Subject: Replacement motor kit for our 1/18 cars

Hello,

We sell radio-controlled cars and spares online. We need a brushed DC motor for our 1/18 cars, supplied with its pinion fitted and a mount for the chassis. We expect to sell 100,000 kits a year and want to pay about 4.50 euros each, ex works.

It runs from a 7.4 V pack through the car's reversing controller. We want about 22,000 rpm without load, 14 mN·m for one whole pack (about 12 minutes), and 85 mN·m at stall for a few seconds, the same in both directions. The cars run on dry ground, in dust, at up to 35 °C. The motor mustn't upset the radio receiver, and the kit must meet RoHS.

The motor needs the standard 380/390 face (10 mm boss, two M2.6 threads 16 mm apart) and a 2.3 mm shaft, 18 mm above the chassis. The pinion has 17 teeth, module 0.7, 20 degrees. The spur gear is 3 mm wide, centred 10 mm ahead of the mount's front face. M3 screws come up through the chassis: two 8.2 mm behind that face and 19 mm apart, and two on the shaft's line, at 14 and 31.2 mm. The controller takes 3.5 mm male bullets. Leads aside, there is room for a body 32 mm across and 62 mm long behind the motor's face. The kit may weigh 150 g.

Kits travel by parcel post, so nothing may shift inside after a 1 m drop. Most returns today are pinions that slip and motors that are slower one way. Owners reuse their old motor screws and have a screwdriver; any other tool must be in the box.

The maker is a small-motor works. It can draw steel sheet only up to 1 mm thick, and its line has no time to measure and shim motors one by one.

Regards,
Product manager, spares

The designer's answer:

**What the car asks of the motor**

The pinion's pitch radius is 17 × 0.7 / 2 = 5.95 mm. At stall the teeth push with 85 / 5.95 / cos 20° = 15.2 N; I design for 16 N. A parcel drop is the other load case. I assume 100 g, which makes 13 N on a 13 g magnet and about 44 N on a 45 g rotor.

**1. Ferrite magnets and a three-tooth rotor**

Neodymium would give more flux in less room, but it costs more, and cheap grades lose flux in a can that may reach 90 °C. The 32 mm limit leaves room for ferrite, so I use two Y30H-1 arcs, 3.75 mm thick, 28 mm long and 130° wide. Five rotor teeth would run more smoothly, but need five coils and five bars. At this price three win.

The rotor is 17.8 mm across, with 0.4 mm of air to the magnets. Its teeth are 4.2 mm wide and the stack is 24 mm long. At an estimated 1.64 T a tooth carries 0.165 mWb. Twenty turns a tooth make 120 conductors: 120 × 0.165 / 2π = 3.15 mN·m/A. On 7.4 V that is 7.4 / 0.00315 = 2,350 rad/s, or 22,400 rpm before losses.

I estimate 0.24 Ω for the whole circuit, pack and controller included, so stall draws 7.4 / 0.24 = 31 A. The brushes short coils as they pass and cost about a tenth: 31 × 3.15 × 0.9 = 88 mN·m. With the winding's 0.06 Ω at 120 °C it falls to 7.4 / 0.263 × 3.15 × 0.9 = 80, less what warm ferrite loses.

**2. A thin can with a steel ring round it**

Half the flux returns on each side of the can. Through a 0.8 mm wall, 28 mm long, that would be 0.0825 / 22.4 × 1,000 = 3.7 T, which steel can't carry. A 1.4 mm can would do, but the works draws only 1 mm. So the can is 0.8 mm DC01 and a 0.6 mm ring springs over it. Together they see about 2.1 T, still saturated; the can beyond the magnets' ends takes a share. The ring's seam lies at the middle of a pole, where no flux has to cross it.

**3. Magnets that stay put in the post**

Glue would need curing time. Instead, each magnet rests with one edge on a tang bent in from the can and with its front end on two lugs. A hairpin of 1.4 mm wire wedges the other edges apart with about 15 N. The stall reaction is 42.5 / 12.35 = 3.4 N a magnet. I don't trust friction with the drop, so two prongs of the brush holder stand 0.4 mm behind the magnets.

**4. Equal speed both ways, and no short at the brushes**

The brushes stand on the magnets' centre lines and the commutator's gaps line up with the teeth. This neutral timing gives up a little speed one way to be equal in both.

On the 6 mm commutator a 2.5 mm brush spans 49° and a bar 110°. That leaves 180 − 49 − 110 = 21° before a bar could join both brushes. Skimming and wear reduce it, but to no less than about 16°, because the bars are narrower underneath.

Each brush sits on a 0.15 mm phosphor bronze leaf that presses with about 0.6 N when new and 0.3 N at half wear. A copper pigtail takes the current past the leaf, which would otherwise heat and lose its spring.

**5. Bushes, shaft and end play**

Ball bearings would run freer, but the price points to sintered bronze bushes. The gear force acts 12.9 mm ahead of the front bush's middle, and the bushes are 47.4 mm apart. The front one carries 16 × 60.3 / 47.4 = 20 N at stall. The shaft sees 16 × 12.9 / 1.19 = 173 MPa, low for hardened 420 steel.

The line can't shim. A brass collar is therefore pressed on last, to a gauge that bears on the rear thrust washer. This sets 0.3 mm of end play whatever the stack's length. The stack stands 1.1 mm behind the magnets' middle, so they pull the rotor against the front bush.

**6. A pinion that mustn't slip but can come off**

An M3 set screw bears on a flat 0.3 mm deep. At stall the flat's edge, 0.77 mm off centre, takes 85 / 0.77 = 110 N. The model holds the screw with thread locker; it needs a nylon patch, which isn't in the model yet. If shaking took all friction from the bare thread, those 110 N would turn the screw out with 110 × 0.5 / 2π = 9 N·mm. The patch must hold at least 20 N·mm at the fifth refitting.

The pinion's tips measure 13.3 mm and can't pass the mount's 10.2 mm bore. The owner must take the pinion off to fit the mount, so a 1.5 mm hex key goes in the box. That would break a thread locker's bond before the first drive, while the patch grips again when the screw is refitted.

**7. The mount**

An extruded aluminium angle needs no casting tool and draws heat from the can's face. Its 3 mm upright takes the whole 2.8 mm boss. The base, also 3 mm, gives M3 nearly six turns of thread. The motor sits over the base, with 15 − 14.43 = 0.57 mm under its ring.

**8. Heat, dust and radio noise**

At 14 mN·m the motor takes about 6 A, or 44 W, and gives 26 W at 18,000 rpm. Most of the other 18 W warms it for 12 minutes. Sealing would keep dust out but hold that heat in, and the ground is dry, so the can is open. The mount covers the front vents; air enters by two ports in the end plate, 32 mm² together, and leaves by the side vents. I estimate 120 °C in the rotor, so the wire is class 180 and the slot paper class 155.

Three capacitors on a rear board, not drawn yet, and a wire link to the case are to quieten the brushes. A two-way suppressor diode suits both directions. The solder is lead-free tin-copper.

**Making**

- Can and end plate: drawn and pierced. The can's last draw sizes the rim that seats the plate.
- Laminations, terminals, leaves, bars, collar and thrust washers: stamped from strip, which repays its dies at 100,000 kits.
- Flux ring: sheared and rolled. Magnet spring and earth link: bent wire.
- Brush holder and end insulators: moulded in glass-filled nylon, with 0.6° of draft on the holder's walls.
- Commutator body: phenolic moulded round the bars, which it holds at both ends.
- Shaft: cut, hardened, and ground to one diameter.
- Pinion: turned, hobbed, cross-tapped and nickel plated.
- Mount: sawn from the angle, drilled, milled and anodised.
- Board: etched and routed FR4, fitted with its capacitors.
- Bought: magnets, bushes, brushes, rivets, winding wire, slot paper, fibre washer, diode, set screw (its patch still to be specified), leads, bullets, sleeves and key.

**Assembly and service**

1. Press the stack on the shaft; add slot paper, end insulators and commutator; wind, hook, varnish, skim and balance.
2. Add the fibre washer and rear thrust washer, press the collar to its gauge, and add the front washer.
3. Press in the front bush on a sizing pin. Fit magnets, hairpin and ring.
4. Build the end cap with its bush, holder and brush arms.
5. Insert the rotor. Two pins through the curved ports spread the brushes while the cap goes on. Stake the rim; a notch in it fixes the polarity.
6. Solder board, link, diode and leads. Fit the pinion.

The owner can change pinion and mount. The can is staked shut, so worn brushes mean a new motor.

**Check against the brief**

The model that follows has no stall cut-off of its own, so the proof of the controller's cut-off holds up its release.

- 22,000 rpm: calculated; to be tested.
- 85 mN·m at stall: 88 cold, missed hot at 80. The circuit must lose resistance or the magnets gain flux; the coils' heating is to be worked out.
- 14 mN·m for one pack at 35 °C: to be tested for temperature, also with dusty vents, and for wear by dust.
- Same both ways: neutral by layout; to be tested.
- Pinion that doesn't slip: not met yet. The flat holds only while the screw stays tight, so a patch that holds 20 N·mm against the 9 that could loosen it must replace the thread locker; then to be tested with a refitted pinion.
- Body: met, 28.9 of 32 mm across the ring and 55.8 of 62 mm from face to diode.
- Mass: not shown. I estimate 130 to 140 g of the 150; the kit is to be weighed.
- Motor face, shaft, height, chassis holes and bullets: met, with a 10 mm boss, M2.6 threads 16 mm apart, 2.3 mm, 18 mm, holes at 8.2 (19 apart), 14 and 31.2 mm, and 3.5 mm plugs.
- Spur gear: met. The pinion's teeth lie 8.1 to 12.2 mm ahead of the mount, or 7.8 to 11.9 mm with the end play taken up.
- Radio noise and 1 m drop: to be tested. The magnets can slide 0.4 mm to the prongs; if they do, that gap must close.
- RoHS: the solder complies; declarations for bought parts are to be checked.
- Tools: met, with the key in the box.
- Old motor screws: countersunk M2.6 × 6 fit, ending 6 − 3 = 3 mm behind the face, 1.6 mm short of the rotor's insulator; the buyer must say what owners have.
- Sheet limit and no shimming: met, by the 0.8 mm can and the gauged collar.
- Price: not costed. Ferrite, three teeth, bushes and the extruded mount serve it.

Weak spots, all still open:

- The bullets are rated at 20 A and see 31 A at stall, so the controller must cut a stall short. The brief doesn't say that it does, and a jammed car could burn its owner or catch fire, so the kit can't be released until the car's controller is shown to cut the current after a few seconds of stall.
- The two chassis screws on the shaft's line may stand at most 0.5 mm above the base, or they touch the ring. The buyer must confirm their length.
- Motor screws should be countersunk M2.6 × 6. At 8 mm they would reach the rotor's front insulator. If owners have others, the right ones must go in the box.

design.py (build123d, millimetres) builds the pieces and their assembly, and ends with product, the parts list, where each made piece names the folder of its shop programs. Its other words: bodies: what moves as one, the first standing still; joins: how the copies of a body hold; joints: a tree, each at 0 in the pose drawn; loose: taken away before the rest moves; flexible: thin and springy; springs: their two ends; cables: drawn only; order: each copy with the way it comes from, and how far; show: about six seconds of the product at work; set: formed after fitting; beside: lies by the product; part_of: the larger machine; in_place: wound, tied or threaded where it sits; yearly: how many are made in a year; spec: the ratings, loads, sizes and flows of such a product; drives: what moves each axis. Part 1 of 2:

FILE: design.py
"""390-size brushed DC motor, 7.4 V, with its pinion, L-mount and hex key.

The motor's pieces have z along the shaft, from the can's front face to the rear, and x toward the minus terminal.
"""
import math

from build123d import *


PUSH_GRIP = 0.04  # interference of the small push fits

# Can. Its front is the standard face of a 380/390 motor: boss 10, two M2.6 holes 16 apart
CAN_D, CAN_L, CAN_CORNER = 27.7, 48, 1.8
SHEET = 0.8  # wall of can and end plate
BOSS_D, BOSS_H, BOSS_CORNER, BOSS_ROOT = 10, 2.8, 1.2, 0.4
BOSS_HOLE = 6.8
SCREW_D, SCREW_PITCH, SCREW_SPACING, SCREW_ANGLE, SCREW_CORE = 2.6, 0.45, 16, 15, 2.15
COLLAR_H = 0.8  # drawn collars double the two threads' length, so that they outlast the screws
FACE_VENT_R, FACE_VENT_W, FACE_VENT_ARC, FACE_VENT_OFF = 8.8, 3, 22, 55
VENT_Z, VENT_W, VENT_L = 36.4, 4.2, 12
RIM_L, RIM_D, RIM_RAMP = 2.6, 27.9, 0.3  # the band that the last draw widens and irons
RIM_BORE, RIM_LEAD = 26.6, 0.2  # seat of the end plate and its lead-in
STAKE_ANGLE, STAKE_W, STAKE_DEPTH = 40, 1.6, 1.3
STAKE_REACH = 1.3
NOTCH_W = 2  # one notch, toward -y, takes the ear that clocks the end plate and fixes its polarity
LUG_ANGLE, LUG_R, LUG_DEPTH = 64, 1.8, 0.95
TANG_Z, TANG_L, TANG_ROOT, TANG_DEPTH = 15.5, 7, 3.4, 1.1
LUG_SLIT = 3.2  # slits, one wall wide, cut the lugs and tangs free under the flux ring
CAN_BORE = CAN_D - 2 * SHEET
SEAT_D = BOSS_D - 2 * SHEET
PLATE_Z = CAN_L - RIM_L

# Field
RING_Z, RING_L, RING_T = 3.5, 28.5, 0.6
RING_GAP, RING_GRIP, RING_FREE, RING_SEAM_ANGLE = 1, 0.04, 10, 270  # rolled 10 degrees tighter than it sits: 120 MPa
MAGNET_Z, MAGNET_L, MAGNET_ARC, AIR_GAP = 4.4, 28, 130, 0.4
# The hairpin's nose is 4 narrower than the gap between the magnets, and its splayed legs give 0.9 each:
# 15 N, or 11 to 19 N with a degree more or less on each magnet, against 3.4 N of stall reaction
SPRING_WIRE, SPRING_Z, SPRING_TOE, SPRING_GRIP = 1.4, 27, 6, 0.03
SPRING_NOSE, SPRING_KNEE, SPRING_SPLAY, SPRING_FREE = 2.5, 5, 8, 6
MAGNET_EDGE = 90 - MAGNET_ARC / 2

# Shaft and bearings
SHAFT_D = 2.3  # the standard shaft of a 380/390 motor
SHAFT_FRONT, SHAFT_L, SHAFT_CHAMFER = -14.8, 66, 0.25
FLAT_L, FLAT_DEPTH = 8.5, 0.3
SLIP_D = 2.4  # bore of what slides onto the shaft
BUSH_L, BUSH_PLAY, BUSH_GRIP, BUSH_CHAMFER = 3.5, 0.03, 0.03, 0.45  # play and grip as bought, before pressing
WASHER_D, WASHER_T = 5.5, 0.3
# The collar goes on last, to a gauge that bears on the rear washer, so no length of the armature enters the end play. It can go 1.2 deeper
END_PLAY, THRUST_D, THRUST_L, THRUST_GRIP = 0.3, 4.8, 1.2, 0.08
BARRIER_D, BARRIER_BORE, BARRIER_T = 5.8, 2.25, 0.4
FRONT_BUSH_Z = SHEET - BOSS_H
THRUST_Z = FRONT_BUSH_Z + BUSH_L + WASHER_T
BARRIER_Z = PLATE_Z - END_PLAY - WASHER_T - BARRIER_T

# Armature: 20 turns a tooth, for 22,000 rpm on 7.4 V
POLES, ROTOR_D, LAMINATIONS, LAMINATION_T, STACK_Z = 3, 17.8, 48, 0.5, 7.5
# The bore grips on three lands only, 0.2 wide: the stack goes on with 1.1 to 1.6 kN, where the shaft would buckle at 3.1, and holds 1.2 N m.
# Between them it stands only 0.05 off, so that the flux still crosses the shaft
STACK_GRIP, LAND_ARC = 0.02, 10
TOOTH_W, SHOE_ROOT, SHOE_KNEE, SHOE_TIP, SLOT_MOUTH = 4.2, 7.3, (6.7, 4.7), 8.25, 2
SLOT_ROOT_R, SLOT_CORNER_R, SHOE_R, TIP_R = 1.3, 0.8, 6, 0.25
PEG_AT, PEG_D, PEG_H = 6, 1.2, 0.25  # half-sheared pegs that lock the stack
STACK_PLAY = 0.6  # room for the stack's length, at the liners' ends and ahead of the commutator
LINER_T, CHEEK_LAP, CHEEK_MOUTH, SLOT_KEY_T, SLOT_KEY_L = 0.25, 0.3, 2.6, 0.85, 1
WINDOW_INNER, WINDOW_OUTER = 3.1, 7  # radii between which the wire passes the end insulators
CHEEK_T, CHEEK_D, SPIGOT_D, SPIGOT_L, HORN_H, HORN_ARC = 0.9, 17.2, 3.9, 2.4, 2, 50
WIRE_D, WIRE_PITCH, WIRE_BEND, FIRST_ROW = 0.62, 0.64, 0.9, 6.2
LAYERS = ((0, 6), (6, 1), (1, 5), (5, 2), (2, 3))  # first and last row of each layer: 20 turns
TAIL_RISE, TAIL_L = 5.8, 2.6  # from the coil to its hooks
STACK_L = LAMINATIONS * LAMINATION_T
LINER_L = STACK_L - STACK_PLAY - 2 * SLOT_KEY_L

# Commutator: phenolic, moulded round three bars. Each bar pulls 1.6 N at full speed, and is held at both ends
COMM_D, TRACK_L, SEGMENT_T, SEGMENT_W, SEGMENT_H = 6, 4.3, 0.5, 4.9, 1.4
KEEPER_D, KEEPER_T, KEEPER_LAP = 8.4, 1.2, 0.7  # the collar over the bars' front ends
TOE_W, TOE_L, TOE_DROP, CAP_ARC = 2.4, 0.9, 0.7, 100  # the anchor at each bar's rear end
UNDERCUT = 0.4  # depth of the gaps between the bars
HOOK_W, HOOK_GAP, HOOK_NECK, HOOK_LEG = 1.6, WIRE_D, 1.9, 0.6
DOG_W, DOG_L, DOG_PLAY = 1.2, 1.6, 0.1  # dogs that time the commutator to the slots
COMM_Z = STACK_Z + STACK_L + CHEEK_T + SPIGOT_L + STACK_PLAY
TRACK_Z = BARRIER_Z - TOE_L - TRACK_L
HOOK_Z = TRACK_Z - HOOK_NECK

# End cap and brush gear
REAR_BOSS_H, PLATE_PLAY = 3.5, 0.05
HOLDER_D, HOLDER_T, HOLDER_WALL, HOLDER_H, HOLDER_HOLE, HOLDER_GAP, DRAFT = 25.8, 1, 1.3, 5.4, 8, 12.4, 0.6
HOLDER_FILLET, PRONG_W, PRONG_PLAY = 0.4, 5.5, 0.4
POST_W, POST_T, POST_PLAY = 5, 2.5, 0.1
DOWEL_D, DOWEL_PLAY, DOWEL_R, DOWEL_ANGLE, DOWEL_HEAD_D, DOWEL_HEAD_H = 2, 0.1, 9, 125, 3.2, 0.6
# Two curved ports let the cooling air in. At assembly a 1.5 pin enters each at its start, 3 inside the free leaf,
# and is turned to its end, where it holds the brush 0.3 clear of the commutator
PORT_W, PORT_R, PORT_START, PORT_END = 2, 7, 15, 68
TERMINAL_SPACING, TERMINAL_W, TERMINAL_T, TERMINAL_END, TERMINAL_EYE = 22, 2.8, 0.5, 54.6, 1.2  # standard 2.8 x 0.5 blades
FOOT_W, FOOT_FRONT, RIVET_D, RIVET_SPACING = 6, 2.5, 1, 2.6
LEAF_T, LEAF_W, LEAF_BEND, LEAF_TAIL, LEAF_TIP, LEAF_KNEE = 0.15, 4.4, 1, 4.4, 3.5, 5
LEAF_FREE = 22  # degrees of preload, 3.8 at the brush: 0.6 N when new, at 410 MPa, and 0.33 N with half the brush worn away
BRUSH_W, BRUSH_H, BRUSH_L, TENON_W, TENON_L = 2.5, 3.5, 4, 2, 1  # narrow enough that no bar reaches from one brush to the other
TONGUE_W, TONGUE_L, TONGUE_GRIP = 1.3, 0.9, 0.1
SHUNT_D = 1  # the brush's own pigtail, 0.5 mm2 of copper braid, takes the current past the leaf
BRUSH_Z = TRACK_Z + (TRACK_L + END_PLAY) / 2
REAR_BUSH_Z = PLATE_Z + REAR_BOSS_H - BUSH_L
LEAF_X = (TERMINAL_SPACING - TERMINAL_T) / 2 - LEAF_T
LEAF_Y = COMM_D / 2 + BRUSH_L
FOOT_Y = (TERMINAL_W - FOOT_W) / 2  # the foot stands to one side of the blade, and leaves the leaf its length
RIVET_YS = (FOOT_Y + RIVET_SPACING / 2, FOOT_Y - RIVET_SPACING / 2)

# Board, diode and leads
BOARD_Z, BOARD_T, BOARD_D, BOARD_FLATS, BOARD_HOLE = 48.5, 1.6, 27.2, 24.6, 10.6
SLOT_W, SLOT_L = 0.9, 3.6
EARTH_Y, EARTH_WIRE, EARTH_BEAD = 7.6, 0.8, 3.2
DIODE_D, DIODE_L, DIODE_WIRE, DIODE_AT = 5, 8.5, 1, (3.6, -7.2, 53.3)  # DO-201 case
LEAD_D, BULLET_D, BULLET_L, SLEEVE_D, SLEEVE_Z, SLEEVE_L = 2.6, 3.5, 14.5, 4.1, 6.8, 13  # standard 3.5 mm male bullet
LEAD_END = 12  # how far from the bullet's tip the lead's insulation ends
BOARD_TOP = BOARD_Z + BOARD_T

# Pinion: module 0.7, 20 degrees
TEETH, MODULE, PRESSURE_ANGLE, BACKLASH = 17, 0.7, 20, 0.05
PINION_Z, FACE_W, HUB_D, HUB_L, HUB_BLEND, PINION_CHAMFER = -15.2, 4.1, 7.8, 5, 0.5, 0.25
PINION_BORE, BORE_SINK = 2.35, 2.8
SET_SCREW_D, SET_SCREW_L, SOCKET_DEPTH = 3, 3, 1.8  # ISO 4026, for a 1.5 mm key
SET_SCREW_CORE, TAP_DEPTH, CORE_DEPTH = 2.5, 3.3, 4.1
TIP_D = MODULE * (TEETH + 2)
SET_SCREW_Z = FACE_W + HUB_L / 2

# Mount: takes the standard face of a 380/390 motor
MOUNT_L, MOUNT_W, MOUNT_T, MOUNT_AXIS, MOUNT_ARCH = 40.2, 26, 3, 18, 13.2
MOUNT_FILLET, MOUNT_HEEL, MOUNT_NOSE, MOUNT_CORNER = 1, 1.5, 0.8, 2
MOUNT_BORE, MOUNT_SCREW_HOLE = 10.2, 2.9
MOUNT_LEAD = BOSS_ROOT  # the bore's chamfer on the motor's side clears the root of the boss
MOUNT_SINK = 5.2  # countersinks for JIS B 1111 M2.6 x 6 screws, which are not in the kit
BASE_THREAD, BASE_SINK, BASE_HOLES = 3, 3.3, ((8.2, 9.5), (8.2, -9.5), (14, 0), (31.2, 0))

# Hex key
KEY_AF, KEY_LONG, KEY_SHORT, KEY_BEND = 1.5, 45, 15, 2.6

AXIS_H = CAN_D / 2 + RING_T - RING_GRIP / 2
MOTOR_YAW, MOTOR_ROLL, FLAT_ANGLE = -1.1, 16, 122
MOUNT_AT, MOUNT_YAW = (11.4, -37.8), 0.7
RED_TIP, RED_WAY, RED_SAG = (12.4, 42.3, 6), (0.86, -0.51, 0), (41, 23.5, 4)
BLACK_TIP, BLACK_WAY = (9.9, 33.6, 10), (0.85, -0.5, 0.14)

UP, DOWN = (Align.CENTER, Align.CENTER, Align.MIN), (Align.CENTER, Align.CENTER, Align.MAX)


def polar(r, angle):
    return r * math.cos(math.radians(angle)), r * math.sin(math.radians(angle))


def sector(inner, outer, start, end):
    """Part of a ring, between two angles."""
    with BuildSketch() as sketch:
        with BuildLine():
            near = CenterArc((0, 0), inner, start, end - start)
            far = CenterArc((0, 0), outer, start, end - start)
            Line(near @ 0, far @ 0)
            Line(near @ 1, far @ 1)
        make_face()
    return sketch.sketch


def turned(points, radii=0):
    """The solid of revolution about z of a closed (radius, z) outline with rounded corners."""
    with BuildPart() as solid:
        with BuildSketch(Plane.XZ):
            with BuildLine():
                FilletPolyline(points, radius=radii, close=True)
            make_face()
        revolve(axis=Axis.Z)
    return solid.part


def wire_path(points, radii):
    """Straights between the points, joined by arcs of these radii."""
    points = [Vector(p) for p in points]
    edges, start = [], points[0]
    for before, corner, after, radius in zip(points, points[1:], points[2:], radii):
        into, out = (corner - before).normalized(), (after - corner).normalized()
        back = radius * math.tan(math.radians(into.get_angle(out)) / 2)
        if (corner - into * back - start).length > 1e-6:
            edges.append(Edge.make_line(start, corner - into * back))
        edges.append(Edge.make_tangent_arc(corner - into * back, into, corner + out * back))
        start = corner + out * back
    return Wire([*edges, Edge.make_line(start, points[-1])])


def bent_wire(d, points, radii):
    with BuildPart() as wire:
        with BuildSketch(Plane(points[0], z_dir=Vector(points[1]) - Vector(points[0]))):
            Circle(d / 2)
        sweep(path=wire_path(points, radii))
    return wire.part


def ring(outer, inner, thickness):
    with BuildPart() as part:
        with BuildSketch():
            Circle(outer / 2)
            Circle(inner / 2, mode=Mode.SUBTRACT)
        extrude(amount=thickness)
    return part.part


# ---- Stator

def screw_places():
    return [polar(SCREW_SPACING / 2, SCREW_ANGLE + half) for half in (0, 180)]


def face_vent_angles():
    return [SCREW_ANGLE + half + side * FACE_VENT_OFF for half in (0, 180) for side in (1, -1)]


def can_form(inset, length):
    """The drawn cup, solid: its outside, or its inside at an inset of one wall."""
    boss, wall, floor = BOSS_D / 2 - inset, CAN_D / 2 - inset, inset - BOSS_H
    if inset:
        seat, mouth = RIM_BORE / 2, RIM_BORE / 2 + RIM_LEAD
        rim = [(wall, PLATE_Z), (seat, PLATE_Z), (seat, CAN_L - 2 * RIM_LEAD), (mouth, CAN_L), (mouth, length)]
    else:
        rim = [(wall, PLATE_Z - RIM_RAMP), (RIM_D / 2, PLATE_Z), (RIM_D / 2, length)]
    return turned([(0, floor), (boss, floor), (boss, inset), (wall, inset), *rim, (0, length)],
                  [0, BOSS_CORNER - inset, BOSS_ROOT + inset, CAN_CORNER - inset, *[0] * len(rim), 0])


def lug_places():
    """Across x; the lugs stand in pairs, one on each side of the can."""
    return [polar(CAN_D / 2 - SHEET / 2, angle)[0] for angle in (LUG_ANGLE, 180 - LUG_ANGLE)]


def tang_slit(side):
    """(y, z) of the slit round three sides of a tang."""
    tip, front, rear = polar(CAN_BORE / 2, MAGNET_EDGE)[1], TANG_Z, TANG_Z + TANG_L
    slit = [(TANG_ROOT, front - SHEET), (tip + SHEET, front - SHEET), (tip + SHEET, rear + SHEET), (TANG_ROOT, rear + SHEET),
            (TANG_ROOT, rear), (tip, rear), (tip, front), (TANG_ROOT, front)]
    return [(side * y, z) for y, z in slit][::side]


def make_can_blank():
    """The can as it leaves the press: its lugs, tangs and tabs are not yet bent in."""
    with BuildPart() as can:
        add(can_form(0, CAN_L))
        add(can_form(SHEET, CAN_L + 1), mode=Mode.SUBTRACT)
        with Locations([(x, y, SHEET) for x, y in screw_places()]):
            Cylinder(SCREW_CORE / 2 + SHEET, COLLAR_H, align=UP)
        with BuildSketch(Plane.XY.offset(-BOSS_H)):
            Circle(BOSS_HOLE / 2)
            with Locations(screw_places()):
                Circle(SCREW_D / 2)
            for angle in face_vent_angles():
                SlotArc(Edge.make_circle(FACE_VENT_R, start_angle=angle - FACE_VENT_ARC / 2, end_angle=angle + FACE_VENT_ARC / 2), FACE_VENT_W)
        extrude(amount=BOSS_H + SHEET + COLLAR_H, mode=Mode.SUBTRACT)
        with BuildSketch(Plane.YZ):
            with Locations((0, VENT_Z)):
                SlotOverall(VENT_L, VENT_W)
        extrude(amount=CAN_D, both=True, mode=Mode.SUBTRACT)
        with Locations((0, -CAN_D / 2, PLATE_Z)):
            Box(NOTCH_W, CAN_D, RIM_L, align=UP, mode=Mode.SUBTRACT)
        with Locations([(x, 0, MAGNET_Z) for x in lug_places()]):
            Box(LUG_SLIT, 2 * CAN_D, SHEET, align=UP, mode=Mode.SUBTRACT)
        with BuildSketch(Plane.YZ):
            for side in (1, -1):
                Polygon(*tang_slit(side), align=None)
        extrude(amount=CAN_D, mode=Mode.SUBTRACT)
    return can.part


def make_can():
    outer, inner = CAN_D / 2, CAN_BORE / 2
    lugs = [side * angle for side in (1, -1) for angle in (LUG_ANGLE, 180 - LUG_ANGLE)]
    with BuildPart() as can:
        add(make_can_blank())
        # Half-moon lugs that the magnets' front ends rest on
        for radius, mode in ((inner, Mode.ADD), (outer, Mode.SUBTRACT)):
            with BuildPart(mode=mode):
                with Locations([(*polar(radius + LUG_R - LUG_DEPTH, angle), MAGNET_Z) for angle in lugs]):
                    Sphere(LUG_R, rotation=(0, 0, 90))
                Cylinder(radius + SHEET / 2, MAGNET_Z, align=UP, mode=Mode.INTERSECT)
        # A tang for one edge of each magnet
        for side in (1, -1):
            root, edge = side * math.degrees(math.asin(TANG_ROOT / inner)), side * MAGNET_EDGE
            with BuildSketch(Plane.XY.offset(TANG_Z)):
                add(sector(inner - 1, outer + 1, *sorted((root, edge))))
            extrude(amount=TANG_L, mode=Mode.SUBTRACT)
            with BuildSketch(Plane.XY.offset(TANG_Z)):
                Polygon(*[polar(outer, root), polar(outer - TANG_DEPTH, edge), polar(inner - TANG_DEPTH, edge), polar(inner, root)][::side], align=None)
            extrude(amount=TANG_L)
        # Tabs of the rim, staked down onto the end plate
        with BuildSketch(Plane.XY.offset(CAN_L)):
            with PolarLocations(CAN_D / 2, 2, STAKE_ANGLE):
                Rectangle(4 * SHEET, STAKE_W)
        extrude(amount=-STAKE_DEPTH, mode=Mode.SUBTRACT)
        with BuildSketch(Plane.XY.offset(PLATE_Z + SHEET)):
            with PolarLocations(RIM_BORE / 2, 2, STAKE_ANGLE):
                Rectangle(STAKE_REACH, STAKE_W, align=(Align.MAX, Align.CENTER))
        extrude(amount=RIM_L - SHEET - STAKE_DEPTH)
    return can.part


def make_flux_ring():
    bore = (CAN_D - RING_GRIP) / 2
    gap = math.degrees(RING_GAP / bore)
    with BuildPart() as sleeve:
        with BuildSketch():
            add(sector(bore, bore + RING_T, gap / 2, 360 - gap / 2))
        extrude(amount=RING_L)
    return sleeve.part


def make_magnet():
    with BuildPart() as magnet:
        with BuildSketch():
            add(sector(ROTOR_D / 2 + AIR_GAP, CAN_BORE / 2, MAGNET_EDGE, 180 - MAGNET_EDGE))
        extrude(amount=MAGNET_L)
        chamfer(magnet.edges().filter_by(Axis.Z).sort_by_distance((0, 0, 0))[:2], 1)
    return magnet.part


def spring_seat():
    """Where a leg of the hairpin lies, in the corner between the can and a magnet's edge."""
    radius = (CAN_BORE - SPRING_WIRE) / 2
    return polar(radius, 180 - MAGNET_EDGE + math.degrees(math.asin((SPRING_WIRE / 2 - SPRING_GRIP) / radius)))


def spring_line():
    """Corners and bend radii of the hairpin: two toes that lie on the magnets, splayed legs, and the nose that goes in first."""
    half = spring_seat()[1]
    apex = SPRING_TOE + half / math.tan(math.radians(SPRING_SPLAY))
    return [(0, half, 0), (0, half, -SPRING_TOE), (0, 0, -apex), (0, -half, -SPRING_TOE), (0, -half, 0)], [SPRING_KNEE, SPRING_NOSE, SPRING_KNEE]


def make_magnet_spring():
    with BuildPart() as spring:
        add(bent_wire(SPRING_WIRE, *spring_line()))
    return spring.part


def make_bush():
    """Comes soaked in oil, its bore oversize. It is pressed in on a sizing pin, which leaves half of that play; the bore is not cut."""
    bore, r, c, lead = (SHAFT_D + BUSH_PLAY) / 2, (SEAT_D + BUSH_GRIP) / 2, BUSH_CHAMFER, 0.2
    with BuildPart() as bush:
        add(turned([(bore + lead, 0), (r - c, 0), (r - c / 2, c / 2), (r, c / 2), (r, BUSH_L - c / 2), (r - c / 2, BUSH_L - c / 2), (r - c, BUSH_L),
                    (bore + lead, BUSH_L), (bore, BUSH_L - lead), (bore, lead)]))
    return bush.part


# ---- End cap

def plate_form(inset, radius):
    """All that lies in front of the plate's outer face, or of its inner face at an inset of one wall."""
    boss, face, top = BOSS_D / 2 - inset, SHEET - inset, SHEET + REAR_BOSS_H - inset
    return turned([(0, top), (boss, top), (boss, face), (radius, face), (radius, -BOSS_D), (0, -BOSS_D)],
                  [0, BOSS_CORNER - inset, BOSS_ROOT + inset, 0, 0, 0])


def ports():
    with BuildSketch() as sketch:
        for half in (0, 180):
            SlotArc(Edge.make_circle(PORT_R, start_angle=PORT_START + half, end_angle=PORT_END + half), PORT_W)
    return sketch.sketch


def make_end_plate():
    with BuildPart() as plate:
        add(plate_form(0, CAN_D))
        add(plate_form(SHEET, CAN_D + 1), mode=Mode.SUBTRACT)
        with BuildSketch():
            Circle((RIM_BORE - PLATE_PLAY) / 2)
            Rectangle(NOTCH_W - 2 * POST_PLAY, CAN_D / 2, align=(Align.CENTER, Align.MAX))
        extrude(amount=SHEET + REAR_BOSS_H, mode=Mode.INTERSECT)
        with BuildSketch():
            Circle(BOSS_HOLE / 2)
            with PolarLocations(DOWEL_R, 2, DOWEL_ANGLE):
                Circle(DOWEL_D / 2)
            add(ports())
            with PolarLocations((TERMINAL_SPACING - POST_T) / 2 - POST_PLAY, 2):
                RectangleRounded(POST_W, POST_W + 2 * POST_PLAY, SHEET / 2, align=(Align.MIN, Align.CENTER))
        extrude(amount=SHEET + REAR_BOSS_H, mode=Mode.SUBTRACT)
    return plate.part


def brush_holder(dowel_l):
    """As moulded; z = 0 is the face that lies on the end plate. Two prongs reach forward and bar the magnets' way out."""
    outer, inner = HOLDER_D / 2, HOLDER_D / 2 - HOLDER_WALL
    reach, lean = PLATE_Z - MAGNET_Z - MAGNET_L - PRONG_PLAY, math.tan(math.radians(DRAFT))
    with BuildPart() as holder:
        add(turned([(HOLDER_HOLE / 2, 0), (outer, 0), (outer - reach * lean, -reach), (inner + reach * lean, -reach), (inner, -HOLDER_T), (HOLDER_HOLE / 2, -HOLDER_T)],
                   [0, 0, 0, 0, HOLDER_FILLET, 0]))
        with BuildSketch(Plane.XZ):
            with Locations((0, -HOLDER_H)):
                Rectangle(2 * HOLDER_D, reach, align=(Align.CENTER, Align.MAX))
                Trapezoid(PRONG_W, reach, 90 - 2 * DRAFT, rotation=180, align=(Align.CENTER, Align.MIN), mode=Mode.SUBTRACT)
        extrude(amount=HOLDER_D, both=True, mode=Mode.SUBTRACT)
        # The wall is open behind the terminals' feet and the leaves' knees
        with BuildSketch(Plane.YZ):
            with Locations((0, -HOLDER_T)):
                Trapezoid(HOLDER_GAP, HOLDER_H, 90 - 2 * DRAFT, align=(Align.CENTER, Align.MAX))
        extrude(amount=HOLDER_D, both=True, mode=Mode.SUBTRACT)
        # Posts that carry the terminals through the plate, and the board on their ends
        for side in (1, -1):
            for z in (0, BOARD_Z - PLATE_Z):
                with BuildSketch(Plane.XY.offset(z)):
                    with Locations((side * TERMINAL_SPACING / 2, 0)):
                        RectangleRounded(POST_T - 2 * z * lean, POST_W - 2 * z * lean, SHEET / 2)
            loft()
        with PolarLocations(DOWEL_R, 2, DOWEL_ANGLE):
            Cylinder((DOWEL_D - DOWEL_PLAY) / 2, dowel_l, align=UP)
        # Slots for the terminals, and the ports
        with BuildSketch(Plane.XY.offset(-HOLDER_T)):
            with PolarLocations(TERMINAL_SPACING / 2, 2):
                Rectangle(TERMINAL_T, TERMINAL_W - PUSH_GRIP)
            add(ports())
        extrude(amount=HOLDER_T + BOARD_Z - PLATE_Z, mode=Mode.SUBTRACT)
    return holder.part


def make_brush_holder():
    """Its two dowels are hot-staked over the end plate."""
    with BuildPart() as holder:
        add(brush_holder(SHEET))
        with Locations((0, 0, SHEET)), PolarLocations(DOWEL_R, 2, DOWEL_ANGLE):
            Cylinder(DOWEL_HEAD_D / 2, DOWEL_HEAD_H, align=UP)
    return holder.part


def terminal_outline():
    """(across, along, corner radius), from the blade's middle at the height of the rivets."""
    edge, heel, shoulder, tip = TERMINAL_W / 2, TERMINAL_W / 2 - FOOT_W, PLATE_Z - HOLDER_T - BRUSH_Z, TERMINAL_END - BRUSH_Z
    return [(edge, -FOOT_FRONT, 0.5), (edge, tip, 1), (-edge, tip, 1), (-edge, shoulder, 0), (heel, shoulder, 0.5), (heel, -FOOT_FRONT, 0.5)]


def make_terminal():
    outline = terminal_outline()
    with BuildPart() as terminal:
        with BuildSketch():
            with BuildLine():
                FilletPolyline([p[:2] for p in outline], radius=[p[2] for p in outline], close=True)
            make_face()
            with Locations([(y, 0) for y in RIVET_YS]):
                Circle(RIVET_D / 2, mode=Mode.SUBTRACT)
            with Locations((0, TERMINAL_END - BRUSH_Z - TERMINAL_W / 2)):
                Circle(TERMINAL_EYE / 2, mode=Mode.SUBTRACT)
        extrude(amount=TERMINAL_T)
    return terminal.part


def leaf_line():
    """The leaf's inner face: root, two knees of 45 degrees, tip."""
    return [(LEAF_X, -LEAF_TAIL), (LEAF_X, LEAF_KNEE), (LEAF_X - LEAF_Y + LEAF_KNEE, LEAF_Y), (-LEAF_TIP, LEAF_Y)]


def brush_window():
    """(along, across): two tongues stand into it, and bite the brush's tenon like a push nut."""
    a, b = TENON_W / 2, TONGUE_W / 2
    end = [(a + TONGUE_L, -a), (a + TONGUE_L, -b), (a, -b), (a, b), (a + TONGUE_L, b), (a + TONGUE_L, a)]
    return end + [(-x, -y) for x, y in end]


def make_brush_leaf():
    with BuildPart() as leaf:
        with BuildSketch():
            with BuildLine():
                FilletPolyline(leaf_line(), radius=LEAF_BEND)
                offset(amount=LEAF_T, side=Side.RIGHT)
            make_face()
        extrude(amount=LEAF_W / 2, both=True)
        with BuildSketch(Plane.YZ.offset(LEAF_X)):
            with Locations([(y, 0) for y in RIVET_YS]):
                Circle(RIVET_D / 2)
        extrude(amount=LEAF_T, mode=Mode.SUBTRACT)
        with BuildSketch(Plane.XZ.offset(-LEAF_Y)):
            with BuildLine():
                FilletPolyline(brush_window(), radius=LEAF_T / 2, close=True)
            make_face()
        extrude(amount=-LEAF_T, mode=Mode.SUBTRACT)
    return leaf.part


def make_brush():
    with BuildPart() as brush:
        Box(BRUSH_W, LEAF_Y, BRUSH_H, align=(Align.CENTER, Align.MIN, Align.CENTER))
        Cylinder(COMM_D / 2, BRUSH_H, mode=Mode.SUBTRACT)
        with BuildSketch(Plane.XZ.offset(-LEAF_Y)):
            RectangleRounded(TENON_W + TONGUE_GRIP, TENON_W - TONGUE_GRIP, LEAF_T)
        extrude(amount=-TENON_L)
    return brush.part


def make_rivet():
    grip, head_r, head_h = LEAF_T + TERMINAL_T, 0.875 * RIVET_D, 0.6 * RIVET_D
    dome = (head_r**2 + head_h**2) / (2 * head_h)
    with BuildPart() as rivet:
        with BuildSketch(Plane.XZ):
            with BuildLine():
                RadiusArc((0, head_h), (head_r, 0), dome)
                Polyline((head_r, 0), (RIVET_D / 2, 0), (RIVET_D / 2, -grip), (head_r, -grip))
                RadiusArc((head_r, -grip), (0, -grip - head_h), dome)
                Line((0, -grip - head_h), (0, head_h))
            make_face()
        revolve(axis=Axis.Z)
    return rivet.part


# ---- Rotor

def gripping_bore(grip):
    """A tight bore, relieved but for three narrow lands, one toward +x."""
    with BuildSketch() as bore:
        Circle((SHAFT_D - grip) / 2)
        with PolarLocations(0, 3):
            add(sector(SHAFT_D / 4, SLIP_D / 2, LAND_ARC / 2, 120 - LAND_ARC / 2))
    return bore.sketch


def make_shaft():
    with BuildPart() as shaft:
        Cylinder(SHAFT_D / 2, SHAFT_L, align=UP)
        chamfer(shaft.edges().filter_by(GeomType.CIRCLE), SHAFT_CHAMFER)
        with Locations((SHAFT_D / 2 - FLAT_DEPTH, 0, 0)):
            Box(SHAFT_D, SHAFT_D, FLAT_L, align=(Align.MIN, Align.CENTER, Align.MIN), mode=Mode.SUBTRACT)
    return shaft.part


def slot_outline():
    """One slot about +x, as (x, y, corner radius), from mouth to mouth."""
    turn = Rot(0, 0, 180 / POLES)
    knee, corner = ((turn * Pos(x, -y)).position for x, y in (SHOE_KNEE, (SHOE_ROOT, TOOTH_W / 2)))
    half = [(ROTOR_D / 2 + 1, SLOT_MOUTH / 2, 0), (math.sqrt(SHOE_TIP**2 - SLOT_MOUTH**2 / 4), SLOT_MOUTH / 2, TIP_R),
            (knee.X, knee.Y, SHOE_R), (corner.X, corner.Y, SLOT_CORNER_R)]
    root = (TOOTH_W / 2 / math.sin(math.pi / POLES), 0, SLOT_ROOT_R)
    return [*half, root, *[(x, -y, r) for x, y, r in reversed(half)]]


def rotor_section(lining=0):
    """The star of the armature, one tooth along +x, with a lining of this thickness in its slots."""
    outline = slot_outline()
    with BuildSketch() as slot:
        with BuildLine():
            FilletPolyline([p[:2] for p in outline], radius=[p[2] for p in outline], close=True)
        make_face()
        if lining:
            offset(amount=-lining)
    with BuildSketch() as star:
        Circle(ROTOR_D / 2)
        with PolarLocations(0, POLES, 180 / POLES):
            add(slot.sketch, mode=Mode.SUBTRACT)
    return star.sketch


def make_lamination():
    with BuildPart() as lamination:
        extrude(rotor_section(), amount=LAMINATION_T)
        extrude(gripping_bore(STACK_GRIP), amount=LAMINATION_T, mode=Mode.SUBTRACT)
        with PolarLocations(PEG_AT, POLES):
            Cylinder(PEG_D / 2, LAMINATION_T + PEG_H, align=UP)
            Cylinder(PEG_D / 2, PEG_H, align=UP, mode=Mode.SUBTRACT)
    return lamination.part


def make_slot_liner():
    """Lies on the iron from one shoe's tip round to the other's."""
    outline = slot_outline()[1:-1]
    with BuildPart() as liner:
        with BuildSketch():
            with BuildLine():
                FilletPolyline([p[:2] for p in outline], radius=[p[2] for p in outline[1:-1]])
                offset(amount=LINER_T, side=Side.LEFT)
            make_face()
        extrude(amount=LINER_L / 2, both=True)
    return liner.part


def make_end_insulator():
    """z = 0 lies on the stack. It laps over the slots' edges and is keyed in their roots. A round crown turns the wire, and horns guide it in."""
    crown = TOOTH_W / 2 + CHEEK_LAP
    with BuildSketch() as lined:
        add(rotor_section(CHEEK_LAP))
        Circle(CHEEK_D / 2, mode=Mode.INTERSECT)
        with PolarLocations(CHEEK_D / 2, POLES, 180 / POLES):
            Rectangle(CHEEK_D / 2, CHEEK_MOUTH, mode=Mode.SUBTRACT)
    with BuildPart() as cheek:
        with BuildSketch():
            Circle(CHEEK_D)
            Circle(WINDOW_OUTER, mode=Mode.SUBTRACT)
            Circle(WINDOW_INNER)
            add(lined.sketch, mode=Mode.INTERSECT)
        extrude(amount=CHEEK_T)
        for k in range(POLES):
            with BuildSketch(Plane.YZ.rotated((0, 0, k * 360 / POLES))):
                Circle(crown)
                Rectangle(2 * crown, crown, align=(Align.CENTER, Align.MIN), mode=Mode.INTERSECT)
            extrude(amount=CHEEK_D / 2 - CHEEK_T / 2)
        with BuildSketch():
            with PolarLocations((TOOTH_W / 2 + SLOT_ROOT_R) / math.sin(math.pi / POLES), POLES, 180 / POLES):
                add(sector(SLOT_ROOT_R - SLOT_KEY_T, SLOT_ROOT_R, 90 + 180 / POLES, 270 - 180 / POLES))
        extrude(amount=SLOT_KEY_L, both=True)
        Cylinder(SPIGOT_D / 2, CHEEK_T + SPIGOT_L, align=UP)
        with BuildSketch():
            with PolarLocations(0, POLES):
                add(sector(CHEEK_D / 2 - CHEEK_T, CHEEK_D / 2, -HORN_ARC / 2, HORN_ARC / 2))
        extrude(amount=CHEEK_T + HORN_H)
        Hole(SLIP_D / 2)
        with BuildSketch(Plane.XY.offset(CHEEK_T + SPIGOT_L)):
            with PolarLocations(SPIGOT_D / 2, POLES, 180 / POLES):
                Rectangle(SPIGOT_D / 2, DOG_W + 2 * DOG_PLAY)
        extrude(amount=-DOG_L, mode=Mode.SUBTRACT)
        with PolarLocations(PEG_AT, POLES):
            Cylinder(PEG_D / 2 + 0.1, 2 * PEG_H, align=UP, mode=Mode.SUBTRACT)
    return cheek.part


def coil_line():
    """Corners and bend radii of one coil's wire round the tooth along +x, from hook to hook; z = 0 is the stack's front.

    Each head is a half circle. The wire steps to the next row at the rear head, and to the next layer at the front head.
    """
    places = [(row, layer) for layer, (first, last) in enumerate(LAYERS) for row in sorted(range(min(first, last), max(first, last) + 1), reverse=last < first)]
    steps = [place for a, b in zip(places, places[1:]) if a[1] == b[1] for place in (a, b)]
    legs = [Vector(FIRST_ROW - row * WIRE_PITCH, (TOOTH_W / 2 + CHEEK_LAP + (layer + 0.5) * WIRE_PITCH) * (-1) ** k)
            for k, (row, layer) in enumerate([places[0], *steps, places[-1]])]
    points, radii = [], []
    for k, (a, b) in enumerate(zip(legs, legs[1:])):
        radius = (b - a).length / 2
        lift = Vector(0, 0, STACK_L + radius if k % 2 else -radius)
        points += [a + lift, b + lift]
        radii += [radius, radius]

    def tail(leg, side):
        hook = Rot(0, 0, side * 180 / POLES) * Pos((COMM_D + HOOK_GAP) / 2, 0, HOOK_Z - STACK_Z)
        return [hook.position, (hook * Pos(0, -side * TAIL_L)).position, Vector(leg.X, leg.Y, STACK_L + TAIL_RISE)]

    return [*tail(legs[0], 1), *points, *tail(legs[-1], -1)[::-1]], [WIRE_BEND] * 2 + radii + [WIRE_BEND] * 2


def make_coil():
    with BuildPart() as coil:
        add(bent_wire(WIRE_D, *coil_line()))
    return coil.part


def segment(neck):
    """A copper bar about +x, its track from z = 0 to the rear, with a toe that slopes inward there and this section as its neck and hook."""
    outer, inner, end = COMM_D / 2, COMM_D / 2 - SEGMENT_T, TRACK_L + TOE_L
    with BuildPart() as bar:
        with BuildSketch(Plane.XZ.rotated((0, 0, -90))):
            add(neck)
            Polygon((outer, -KEEPER_LAP), (outer, TRACK_L), (outer - TOE_DROP, end), (inner - TOE_DROP, end), (inner, TRACK_L), (inner, -KEEPER_LAP), align=None)
        revolve(axis=Axis.Z, revolution_arc=180)
        with BuildSketch(Plane.YZ.offset(outer - SEGMENT_H)):
            Rectangle(HOOK_W, COMM_D, align=(Align.CENTER, Align.MAX))
            Rectangle(TOE_W, end, align=(Align.CENTER, Align.MIN))
            with Locations((0, TRACK_L)):
                Rectangle(SEGMENT_W, TRACK_L + KEEPER_LAP, align=(Align.CENTER, Align.MAX))
        extrude(amount=COMM_D, mode=Mode.INTERSECT)
    return bar.part


def straight_segment():
    """As it stands in the mould, before its tang is hooked over the wire."""
    tang = HOOK_NECK + math.pi * (HOOK_GAP + SEGMENT_T) / 2 + HOOK_LEG
    return segment(Pos(COMM_D / 2, 0) * Rectangle(SEGMENT_T, tang, align=Align.MAX, mode=Mode.PRIVATE))


def make_segment():
    a, b, c, d = (COMM_D / 2 + r for r in (-SEGMENT_T, 0, HOOK_GAP, HOOK_GAP + SEGMENT_T))
    with BuildSketch() as hook:
        with BuildLine():
            Polyline((a, -HOOK_NECK), (a, 0), (b, 0), (b, -HOOK_NECK))
            Polyline((c, -HOOK_NECK), (c, HOOK_LEG - HOOK_NECK), (d, HOOK_LEG - HOOK_NECK), (d, -HOOK_NECK))
            SagittaArc((b, -HOOK_NECK), (c, -HOOK_NECK), (b - c) / 2)
            SagittaArc((a, -HOOK_NECK), (d, -HOOK_NECK), (a - d) / 2)
        make_face()
    return segment(hook.sketch)


def make_commutator_sleeve():
    """z = 0 is the rear of its collar. Moulded round the bars: the collar closes over their front ends, and a cap over each toe at the rear."""
    r, front, rear, lean = COMM_D / 2, COMM_Z - TRACK_Z, BARRIER_Z - TRACK_Z, math.tan(math.radians(DRAFT))
    bore, bar = SLIP_D / 2, straight_segment()
    with BuildPart() as sleeve:
        add(turned([(bore - front * lean, front), (r + (front + KEEPER_T) * lean, front), (r, -KEEPER_T), (KEEPER_D / 2 - KEEPER_T * lean, -KEEPER_T), (KEEPER_D / 2, 0),
                    (r - UNDERCUT, 0), (r - UNDERCUT - rear * lean, rear), (bore + rear * lean, rear), (bore, 0)]))
        with BuildSketch(Plane.XY.offset(TRACK_L)):
            with PolarLocations(0, POLES):
                add(sector(r - 2 * SEGMENT_T, r, -CAP_ARC / 2, CAP_ARC / 2))
        extrude(amount=rear - TRACK_L)
        with PolarLocations(0, POLES):
            add(bar, mode=Mode.SUBTRACT)
        with BuildSketch(Plane.XY.offset(front)):
            with PolarLocations(SLIP_D / 2 + DOG_W / 2, POLES):
                Rectangle(DOG_W - DOG_PLAY, DOG_W)
        extrude(amount=-DOG_L)
    return sleeve.part


def make_oil_barrier():
    """Throws oil into the holder's bore, and passes between the brushes."""
    return ring(BARRIER_D, BARRIER_BORE, BARRIER_T)


def make_thrust_washer():
    return ring(WASHER_D, SLIP_D, WASHER_T)


def make_thrust_collar():
    with BuildPart() as collar:
        Cylinder(THRUST_D / 2, THRUST_L, align=UP)
        extrude(gripping_bore(THRUST_GRIP), amount=THRUST_L, mode=Mode.SUBTRACT)
    return collar.part


def gear_section():
    pitch, pressure = MODULE * TEETH / 2, math.radians(PRESSURE_ANGLE)
    base, root, tip = pitch * math.cos(pressure), pitch - 1.25 * MODULE, TIP_D / 2

    def half_angle(r):
        roll = math.acos(base / r)
        return math.degrees((math.pi * MODULE / 2 - BACKLASH) / (2 * pitch) + math.tan(pressure) - pressure - math.tan(roll) + roll)

    radii = [base + (tip - base) * (k / 5) ** 2 for k in range(6)]
    with BuildSketch() as tooth:
        with BuildLine():
            for side in (1, -1):
                Line((0, 0), polar(base, side * half_angle(base)))
                Spline([polar(r, side * half_angle(r)) for r in radii])
            ThreePointArc(polar(tip, half_angle(tip)), (tip, 0), polar(tip, -half_angle(tip)))
        make_face()
    with BuildSketch() as gear:
        Circle(root)
        with PolarLocations(0, TEETH):
            add(tooth.sketch)
    return gear.sketch


def pinion_blank():
    """As turned, from the bore at the outer face round to the bore at the hub."""
    bore, tip, hub, c, end = PINION_BORE / 2, TIP_D / 2, HUB_D / 2, PINION_CHAMFER, FACE_W + HUB_L
    outline = [(bore, 0), (tip - c, 0), (tip, c), (tip, FACE_W - c), (tip - c, FACE_W), (hub, FACE_W), (hub, end - c), (hub - c, end),
               (BORE_SINK / 2, end), (bore, end + bore - BORE_SINK / 2)]
    return turned(outline, [HUB_BLEND if corner == (hub, FACE_W) else 0 for corner in outline])


def make_pinion():
    with BuildPart() as pinion:
        extrude(gear_section(), amount=FACE_W + HUB_L)
        add(pinion_blank(), mode=Mode.INTERSECT)
        with Locations(Plane.YZ * Pos(0, SET_SCREW_Z, HUB_D / 2)):
            CounterBoreHole(SET_SCREW_CORE / 2, SET_SCREW_D / 2, TAP_DEPTH, CORE_DEPTH)
    return pinion.part


def make_set_screw():
    with BuildPart() as screw:
        Cylinder(SET_SCREW_D / 2, SET_SCREW_L, align=DOWN)
        chamfer(screw.edges().sort_by(Axis.Z)[0], 0.35)
        with BuildSketch():
            RegularPolygon((KEY_AF + 0.04) / 2, 6, major_radius=False)
        extrude(amount=-SOCKET_DEPTH, mode=Mode.SUBTRACT)
    return screw.part


# ---- Board and leads

def make_board():
    with BuildPart() as board:
        with BuildSketch():
            Circle(BOARD_D / 2)
            Rectangle(BOARD_D, BOARD_FLATS, mode=Mode.INTERSECT)
            Circle(BOARD_HOLE / 2, mode=Mode.SUBTRACT)
            with GridLocations(TERMINAL_SPACING, 0, 2, 1):
                SlotOverall(SLOT_L, SLOT_W, rotation=90, mode=Mode.SUBTRACT)
        extrude(amount=BOARD_T)
    return board.part


def diode_lead(side):
    """From the middle of the case to the joint on that side's terminal."""
    x, y, z = DIODE_AT
    joint = side * (TERMINAL_SPACING - TERMINAL_T - DIODE_WIRE - 0.1) / 2
    slant = [(joint, y, z)] if side > 0 else [(x - DIODE_L / 2 - 1, y, z), (joint, y + 2.2, z)]
    return [(x, y, z), *slant, (joint, -0.2, z)]


def make_diode_wire():
    with BuildPart() as wire:
        add(bent_wire(DIODE_WIRE, [*diode_lead(-1)[:0:-1], *diode_lead(1)[1:]], [DIODE_WIRE] * 3))
    return wire.part


def make_diode():
    with BuildPart() as diode:
        with Locations(DIODE_AT):
            Cylinder(DIODE_D / 2, DIODE_L, rotation=(0, 90, 0))
            fillet(diode.edges().filter_by(GeomType.CIRCLE), 0.4)
            Cylinder(DIODE_WIRE / 2, DIODE_L, rotation=(0, 90, 0), mode=Mode.SUBTRACT)
    return diode.part


def terminal_joint(side):
    """The solder that ties a terminal, its pad, its lead and one end of the diode together."""
    x = side * TERMINAL_SPACING / 2
    with BuildPart() as joint:
        for rise, shift, thick, wide in ((0, -0.6, 2, 3.6), (1.2, -0.6, 2.1, 3.5), (2.8, -0.5, 1.8, 2.7), (4, 0, 1.1, 1.7)):
            with BuildSketch(Plane.XY.offset(BOARD_TOP + rise)):
                with Locations((x, shift)):
                    Ellipse(thick, wide)
        loft()
        with Locations((x, 0, BOARD_TOP)):
            Box(TERMINAL_T, TERMINAL_W, BOSS_D, align=UP, mode=Mode.SUBTRACT)
        add(bent_wire(DIODE_WIRE, diode_lead(side)[-2:], []), mode=Mode.SUBTRACT)
    return joint.part


def make_minus_joint():
    return terminal_joint(1)


def make_plus_joint():
    return terminal_joint(-1)


def earth_line():
    """Corners and bend radii of the link that lies on the board's earth pad and steps down onto the end plate's boss."""
    pad, boss = BOARD_TOP + EARTH_WIRE / 2, PLATE_Z + SHEET + REAR_BOSS_H + EARTH_WIRE / 2
    return [(0, EARTH_Y + 1, pad), (0, BOARD_HOLE / 2, pad), (0, BOARD_HOLE / 2 - 1.2, boss), (0, BOSS_HOLE / 2 - 0.4, boss)], [EARTH_WIRE * 2] * 2


def make_earth_wire():
    with BuildPart() as wire:
        add(bent_wire(EARTH_WIRE, *earth_line()))
    return wire.part


def make_earth_joint():
    """The bead of solder over the link's end, on the earth pad."""
    with BuildPart() as bead:
        with Locations((0, EARTH_Y, BOARD_TOP)):
            Sphere(EARTH_BEAD / 2, arc_size1=0, align=UP)
        with BuildSketch(Plane.XZ.offset(-EARTH_Y - 1)):
            with Locations((0, BOARD_TOP)):
                SlotOverall(2 * EARTH_WIRE, EARTH_WIRE, rotation=90)
        extrude(amount=EARTH_BEAD, mode=Mode.SUBTRACT)
    return bead.part


def make_bullet():
    """Rolled plug with its catch groove and two crimp barrels; the tip is at z = 0."""
    r, wall = BULLET_D / 2, 0.35
    outside = [(1.1, 0), (r - 0.2, 1.4), (r, 2.8), (r, 3.4), (r - wall, 3.9), (r, 4.4), (r, 7.4), (1.1, 8.6), (1.1, LEAD_END - 1), (LEAD_D / 2 + wall, LEAD_END), (LEAD_D / 2 + wall, BULLET_L)]
    with BuildPart() as bullet:
        add(turned([*outside, *[(x - wall, z) for x, z in reversed(outside)]]))
    return bullet.part


def make_sleeve():
    r, bore, end = SLEEVE_D / 2, (BULLET_D - PUSH_GRIP) / 2, SLEEVE_Z + SLEEVE_L
    with BuildPart() as sleeve:
        add(turned([(bore, SLEEVE_Z), (r, SLEEVE_Z), (r, BULLET_L + 0.5), (bore + 0.1, BULLET_L + 0.5), (bore, end), (LEAD_D / 2, end), (LEAD_D / 2, BULLET_L + 1), (bore, BULLET_L)]))
    return sleeve.part


# ---- Mount and key

def mount_section(height):
    """The extruded angle, as (x, z, corner radius)."""
    return [(0, 0, MOUNT_HEEL), (MOUNT_L, 0, 0), (MOUNT_L, MOUNT_T, MOUNT_NOSE), (MOUNT_T, MOUNT_T, MOUNT_FILLET), (MOUNT_T, height, 0), (0, height, 0)]


def make_mount():
    section = mount_section(MOUNT_AXIS + MOUNT_ARCH + 1)
    with BuildPart() as mount:
        with BuildSketch(Plane.XZ):
            with BuildLine():
                FilletPolyline([p[:2] for p in section], radius=[p[2] for p in section], close=True)
            make_face()
        extrude(amount=MOUNT_W / 2, both=True)
        with BuildSketch(Plane.YZ):
            with Locations((0, MOUNT_AXIS)):
                Circle(MOUNT_ARCH)
                Rectangle(2 * MOUNT_W, MOUNT_AXIS, align=(Align.CENTER, Align.MAX))
        extrude(amount=MOUNT_L, mode=Mode.INTERSECT)
        with BuildSketch() as plan:
            Rectangle(MOUNT_L, MOUNT_W, align=(Align.MIN, Align.CENTER))
            fillet(plan.vertices().group_by(Axis.X)[-1], MOUNT_CORNER)
        extrude(amount=MOUNT_L, mode=Mode.INTERSECT)
        with Locations([(x, y, MOUNT_T) for x, y in BASE_HOLES]):
            CounterSinkHole(BASE_THREAD / 2, BASE_SINK / 2, MOUNT_T, 90)
        with Locations(Plane((0, 0, MOUNT_AXIS), x_dir=(0, 0, 1), z_dir=(-1, 0, 0))):
            with GridLocations(SCREW_SPACING, 0, 2, 1):
                CounterSinkHole(MOUNT_SCREW_HOLE / 2, MOUNT_SINK / 2, MOUNT_T, 90)
        with Locations(Plane.YZ * Pos(0, MOUNT_AXIS, MOUNT_T)):
            CounterSinkHole(MOUNT_BORE / 2, MOUNT_BORE / 2 + MOUNT_LEAD, MOUNT_T, 90)
    return mount.part


def make_hex_key():
    with BuildPart() as key:
        with BuildSketch():
            RegularPolygon(KEY_AF / 2, 6, major_radius=False)
        sweep(path=wire_path([(0, 0, 0), (0, 0, KEY_LONG), (KEY_SHORT, 0, KEY_LONG)], [KEY_BEND]))
    return key.part


# ---- Places

MOTOR = Pos(0, 0, AXIS_H) * Rot(0, 0, MOTOR_YAW) * Rot(-MOTOR_ROLL, 0, 0) * Plane((0, 0, 0), x_dir=(0, 0, 1), z_dir=(1, 0, 0)).location
FLAT = MOTOR * Rot(0, 0, FLAT_ANGLE)
SOCKET = FLAT * Pos(SHAFT_D / 2 - FLAT_DEPTH + SET_SCREW_L, 0, PINION_Z + SET_SCREW_Z) * Rot(0, 90, 0) * Rot(0, 0, 180)
SIDES = [MOTOR * Rot(0, 0, angle) for angle in (0, 180)]
TOOTH = [MOTOR * Rot(0, 0, k * 360 / POLES) for k in range(POLES)]
SLOT = [tooth * Rot(0, 0, 180 / POLES) for tooth in TOOTH]
RED, BLACK = Plane(RED_TIP, z_dir=RED_WAY).location, Plane(BLACK_TIP, z_dir=BLACK_WAY).location


def point(place, x=0, y=0, z=0):
    return [round(v, 3) for v in (place * Pos(x, y, z)).position]


def way(place, x=0, y=0, z=0):
    return [round(v, 6) for v in ((place * Pos(x, y, z)).position - place.position).normalized()]


def copies(name, count):
    return [f"{name}-{k + 1}" for k in range(count)]

if __name__ == "__main__":
    bush, magnet, terminal, leaf, brush, rivet = make_bush(), make_magnet(), make_terminal(), make_brush_leaf(), make_brush(), make_rivet()
    lamination, liner, insulator, coil, bar = make_lamination(), make_slot_liner(), make_end_insulator(), make_coil(), make_segment()
    washer, bullet, sleeve = make_thrust_washer(), make_bullet(), make_sleeve()
    assembly = Compound(children=[
        MOTOR * make_can(),  # Can-1
        MOTOR * Pos(0, 0, RING_Z) * Rot(0, 0, RING_SEAM_ANGLE) * make_flux_ring(),  # Flux ring-1
        *[side * Pos(0, 0, MAGNET_Z) * magnet for side in SIDES],  # Magnet
        MOTOR * Pos(spring_seat()[0], 0, SPRING_Z) * make_magnet_spring(),  # Magnet spring-1
        *[MOTOR * Pos(0, 0, z) * bush for z in (FRONT_BUSH_Z, REAR_BUSH_Z)],  # Bush
        MOTOR * Pos(0, 0, PLATE_Z) * make_end_plate(),  # End plate-1
        MOTOR * Pos(0, 0, PLATE_Z) * make_brush_holder(),  # Brush holder-1
        *[side * Plane.YZ.location * Pos(0, BRUSH_Z, LEAF_X + LEAF_T) * terminal for side in SIDES],  # Terminal
        *[side * Pos(0, 0, BRUSH_Z) * leaf for side in SIDES],  # Brush leaf
        *[side * Pos(0, 0, BRUSH_Z) * brush for side in SIDES],  # Brush
        *[side * Plane.YZ.location * Pos(y, BRUSH_Z, LEAF_X + LEAF_T + TERMINAL_T) * rivet for side in SIDES for y in RIVET_YS],  # Rivet
        FLAT * Pos(0, 0, SHAFT_FRONT) * make_shaft(),  # Shaft-1
        *[MOTOR * Pos(0, 0, STACK_Z + k * LAMINATION_T) * lamination for k in range(LAMINATIONS)],  # Lamination
        *[slot * Pos(0, 0, STACK_Z + STACK_L / 2) * liner for slot in SLOT],  # Slot liner
        MOTOR * Pos(0, 0, STACK_Z) * Rot(180, 0, 0) * insulator,  # End insulator-1
        MOTOR * Pos(0, 0, STACK_Z + STACK_L) * insulator,  # End insulator-2
        *[tooth * Pos(0, 0, STACK_Z) * coil for tooth in TOOTH],  # Coil
        SLOT[0] * Pos(0, 0, TRACK_Z) * make_commutator_sleeve(),  # Commutator sleeve-1
        *[slot * Pos(0, 0, TRACK_Z) * bar for slot in SLOT],  # Segment
        MOTOR * Pos(0, 0, BARRIER_Z) * make_oil_barrier(),  # Oil barrier-1
        MOTOR * Pos(0, 0, THRUST_Z) * make_thrust_collar(),  # Thrust collar-1
        *[MOTOR * Pos(0, 0, z) * washer for z in (THRUST_Z - WASHER_T, BARRIER_Z + BARRIER_T)],  # Thrust washer
        FLAT * Pos(0, 0, PINION_Z) * make_pinion(),  # Pinion-1
        SOCKET * make_set_screw(),  # Set screw-1
        MOTOR * Pos(0, 0, BOARD_Z) * make_board(),  # Board-1
        MOTOR * make_diode(),  # Diode-1
        MOTOR * make_diode_wire(),  # Diode wire-1
        MOTOR * make_minus_joint(),  # Minus solder joint-1
        MOTOR * make_plus_joint(),  # Plus solder joint-1
        MOTOR * make_earth_wire(),  # Earth wire-1
        MOTOR * make_earth_joint(),  # Earth solder joint-1
        *[place * bullet for place in (RED, BLACK)],  # Bullet
        *[place * sleeve for place in (RED, BLACK)],  # Bullet sleeve
        Pos(*MOUNT_AT) * Rot(0, 0, MOUNT_YAW) * make_mount(),  # Mount-1
        SOCKET * Pos(0, 0, -SOCKET_DEPTH) * make_hex_key(),  # Hex key-1
    ])

ALONG, BACK = way(MOTOR, z=1), way(MOTOR, z=-1)
STACK, LINERS, COILS, BARS = copies("Lamination", LAMINATIONS), copies("Slot liner", POLES), copies("Coil", POLES), copies("Segment", POLES)
DIODE = "two-way suppressor diode 1.5KE15CA, DO-201"
SOLDER = {"bought": "solder Sn99.3Cu0.7", "material": "solder", "finish": "chrome"}

product = {
    "name": "390 brushed DC motor, 7.4 V, with pinion, L-mount and hex key",
    "yearly": 100000,
    "pieces": {
        # The press cuts the can's lugs and tangs free. They are pushed in from outside as the magnets are fitted, and the rim is staked last
        "Can": {"folder": "can", "material": "steel DC01", "finish": "zinc steel", "set": True},
        "Flux ring": {"folder": "flux_ring", "material": "galvanised steel DX51D", "finish": "#b4c6c8 zinc steel", "flexible": True},
        "Magnet": {"bought": "ferrite arc magnet Y30H-1, 26.1 x 18.6 x 28, 130 degrees", "material": "ferrite", "finish": "dark grey", "grams": 13},
        "Magnet spring": {"folder": "magnet_spring", "material": "spring steel", "finish": "steel", "flexible": True},
        "Bush": {"bought": "sintered bronze bush 2.3 x 8.4 x 3.5, sized and oil-impregnated", "material": "sintered bronze", "finish": "bronze", "grams": 1.2},
        "End plate": {"folder": "end_plate", "material": "steel DC01", "finish": "zinc steel"},
        "Brush holder": {"folder": "brush_holder", "material": "PA6-GF30 V0", "finish": "black plastic", "set": True},
        "Terminal": {"folder": "terminal", "material": "brass C260", "finish": "tin"},
        "Brush leaf": {"folder": "brush_leaf", "material": "phosphor bronze", "finish": "bronze", "flexible": True},
        "Brush": {"bought": "copper-graphite motor brush 2.5 x 3.5 x 4 with tenon and pigtail", "material": "copper graphite", "finish": "#3a2e2a plastic", "grams": 0.2},
        "Rivet": {"bought": "RIVET 1x0.65", "finish": "copper"},
        "Shaft": {"folder": "shaft", "material": "stainless steel 420", "finish": "stainless steel"},
        "Lamination": {"folder": "lamination", "material": "electrical steel M400-50A", "finish": "steel"},
        # Comes on the reel; the inserting machine cuts off 20.5 for each slot and pushes it in, where it takes the slot's shape
        "Slot liner": {"bought": "slot insulation paper DMD 0.25 x 21.4, class 155", "material": "polyester", "finish": "white plastic", "flexible": True, "grams": 0.15},
        "End insulator": {"folder": "end_insulator", "material": "PA6-GF30", "finish": "#4f7a3a plastic"},
        "Coil": {"bought": "enamelled copper winding wire 0.62, class 180, 1.42 m", "material": "copper", "finish": "copper", "flexible": True, "grams": 3.8},
        "Commutator sleeve": {"folder": "commutator_sleeve", "material": "bakelite", "finish": "black plastic"},
        "Segment": {"folder": "segment", "material": "copper", "finish": "copper", "set": True},
        "Oil barrier": {"bought": "vulcanised fibre washer 2.25 x 5.8 x 0.4", "material": "vulcanised fibre", "finish": "#7a2018 plastic", "grams": 0.011},
        "Thrust collar": {"folder": "thrust_collar", "material": "brass C260", "finish": "brass"},
        "Thrust washer": {"folder": "thrust_washer", "material": "spring steel", "finish": "steel"},
        "Pinion": {"folder": "pinion", "material": "steel C45", "finish": "nickel",
                   "threads": [{"male": False, "d": SET_SCREW_D, "pitch": 0.5, "from": [HUB_D / 2, 0, SET_SCREW_Z], "to": [HUB_D / 2 - TAP_DEPTH, 0, SET_SCREW_Z]}]},
        "Set screw": {"bought": "ISO4026 M3x3"},
        "Board": {"folder": "board", "material": "FR4", "finish": "#b8943a plastic"},
        "Diode": {"bought": DIODE, "material": "epoxy", "finish": "black plastic", "grams": 0.7},
        "Diode wire": {"bought": DIODE, "material": "copper", "finish": "chrome", "grams": 0.2},
        "Minus solder joint": {**SOLDER, "grams": 0.5},
        "Plus solder joint": {**SOLDER, "grams": 0.5},
        "Earth wire": {"folder": "earth_wire", "material": "copper", "finish": "tin"},
        "Earth solder joint": {**SOLDER, "grams": 0.05},
        "Bullet": {"bought": "male bullet connector plug 3.5 mm, 20 A, tinned brass", "material": "brass", "finish": "chrome", "grams": 0.36},
        "Bullet sleeve": {"bought": "insulating sleeve for a 3.5 mm bullet plug", "material": "PVC", "finish": "clear", "grams": 0.07},
        "Mount": {"folder": "mount", "material": "aluminium 6063-T6", "finish": "#14b4f0 anodised aluminium"},
        "Hex key": {"bought": "hex key ISO 2936, 1.5 mm", "material": "steel", "finish": "chrome", "grams": 0.9},
    },
    "bodies": {
        "stator": ["Can-1"],
        "rotor": ["Shaft-1", *STACK, *LINERS, *copies("End insulator", 2), *COILS, "Commutator sleeve-1", *BARS, "Oil barrier-1",
                  "Thrust collar-1", *copies("Thrust washer", 2), "Pinion-1", "Set screw-1"],
        "key": ["Hex key-1"],
    },
    "joins": [
        ["Flux ring-1", "Can-1", "clamp"], ["Bush-1", "Can-1", "press"], ["Bush-2", "End plate-1", "press"], ["Can-1", "End plate-1", "stake"],
        ["Brush holder-1", "End plate-1", "stake"],
        ["Set screw-1", "Pinion-1", "glue"],  # medium thread locker, which the key can undo
        *[[f"Terminal-{k}", "Brush holder-1", "press"] for k in (1, 2)],  # then locked between their feet and the soldered board
        *[[f"Brush-{k}", f"Brush leaf-{k}", "press"] for k in (1, 2)],
        *[[name, "Shaft-1", "press"] for name in (*STACK, "Oil barrier-1", "Thrust collar-1")],
        ["Commutator sleeve-1", "Shaft-1", "glue"],  # epoxy: a press fit would crack the phenolic
        *[["Commutator sleeve-1", name, "overmould"] for name in BARS],
        *[[name, f"End insulator-{k}", "glue"] for name in COILS for k in (1, 2)],  # trickle varnish, baked: it bonds the turns to each other too
        *[[name, COILS[(k + step) % POLES], "stake"] for k, name in enumerate(BARS) for step in (0, 1)],  # closed hot, which burns off the enamel
        *[[joint, name, "solder"] for joint, terminal in (("Minus solder joint-1", "Terminal-1"), ("Plus solder joint-1", "Terminal-2")) for name in (terminal, "Board-1", "Diode wire-1")],
        ["Earth solder joint-1", "Board-1", "solder"], ["Earth solder joint-1", "Earth wire-1", "solder"], ["Earth wire-1", "End plate-1", "solder"],
        *[[f"Bullet sleeve-{k}", f"Bullet-{k}", "press"] for k in (1, 2)],
    ],
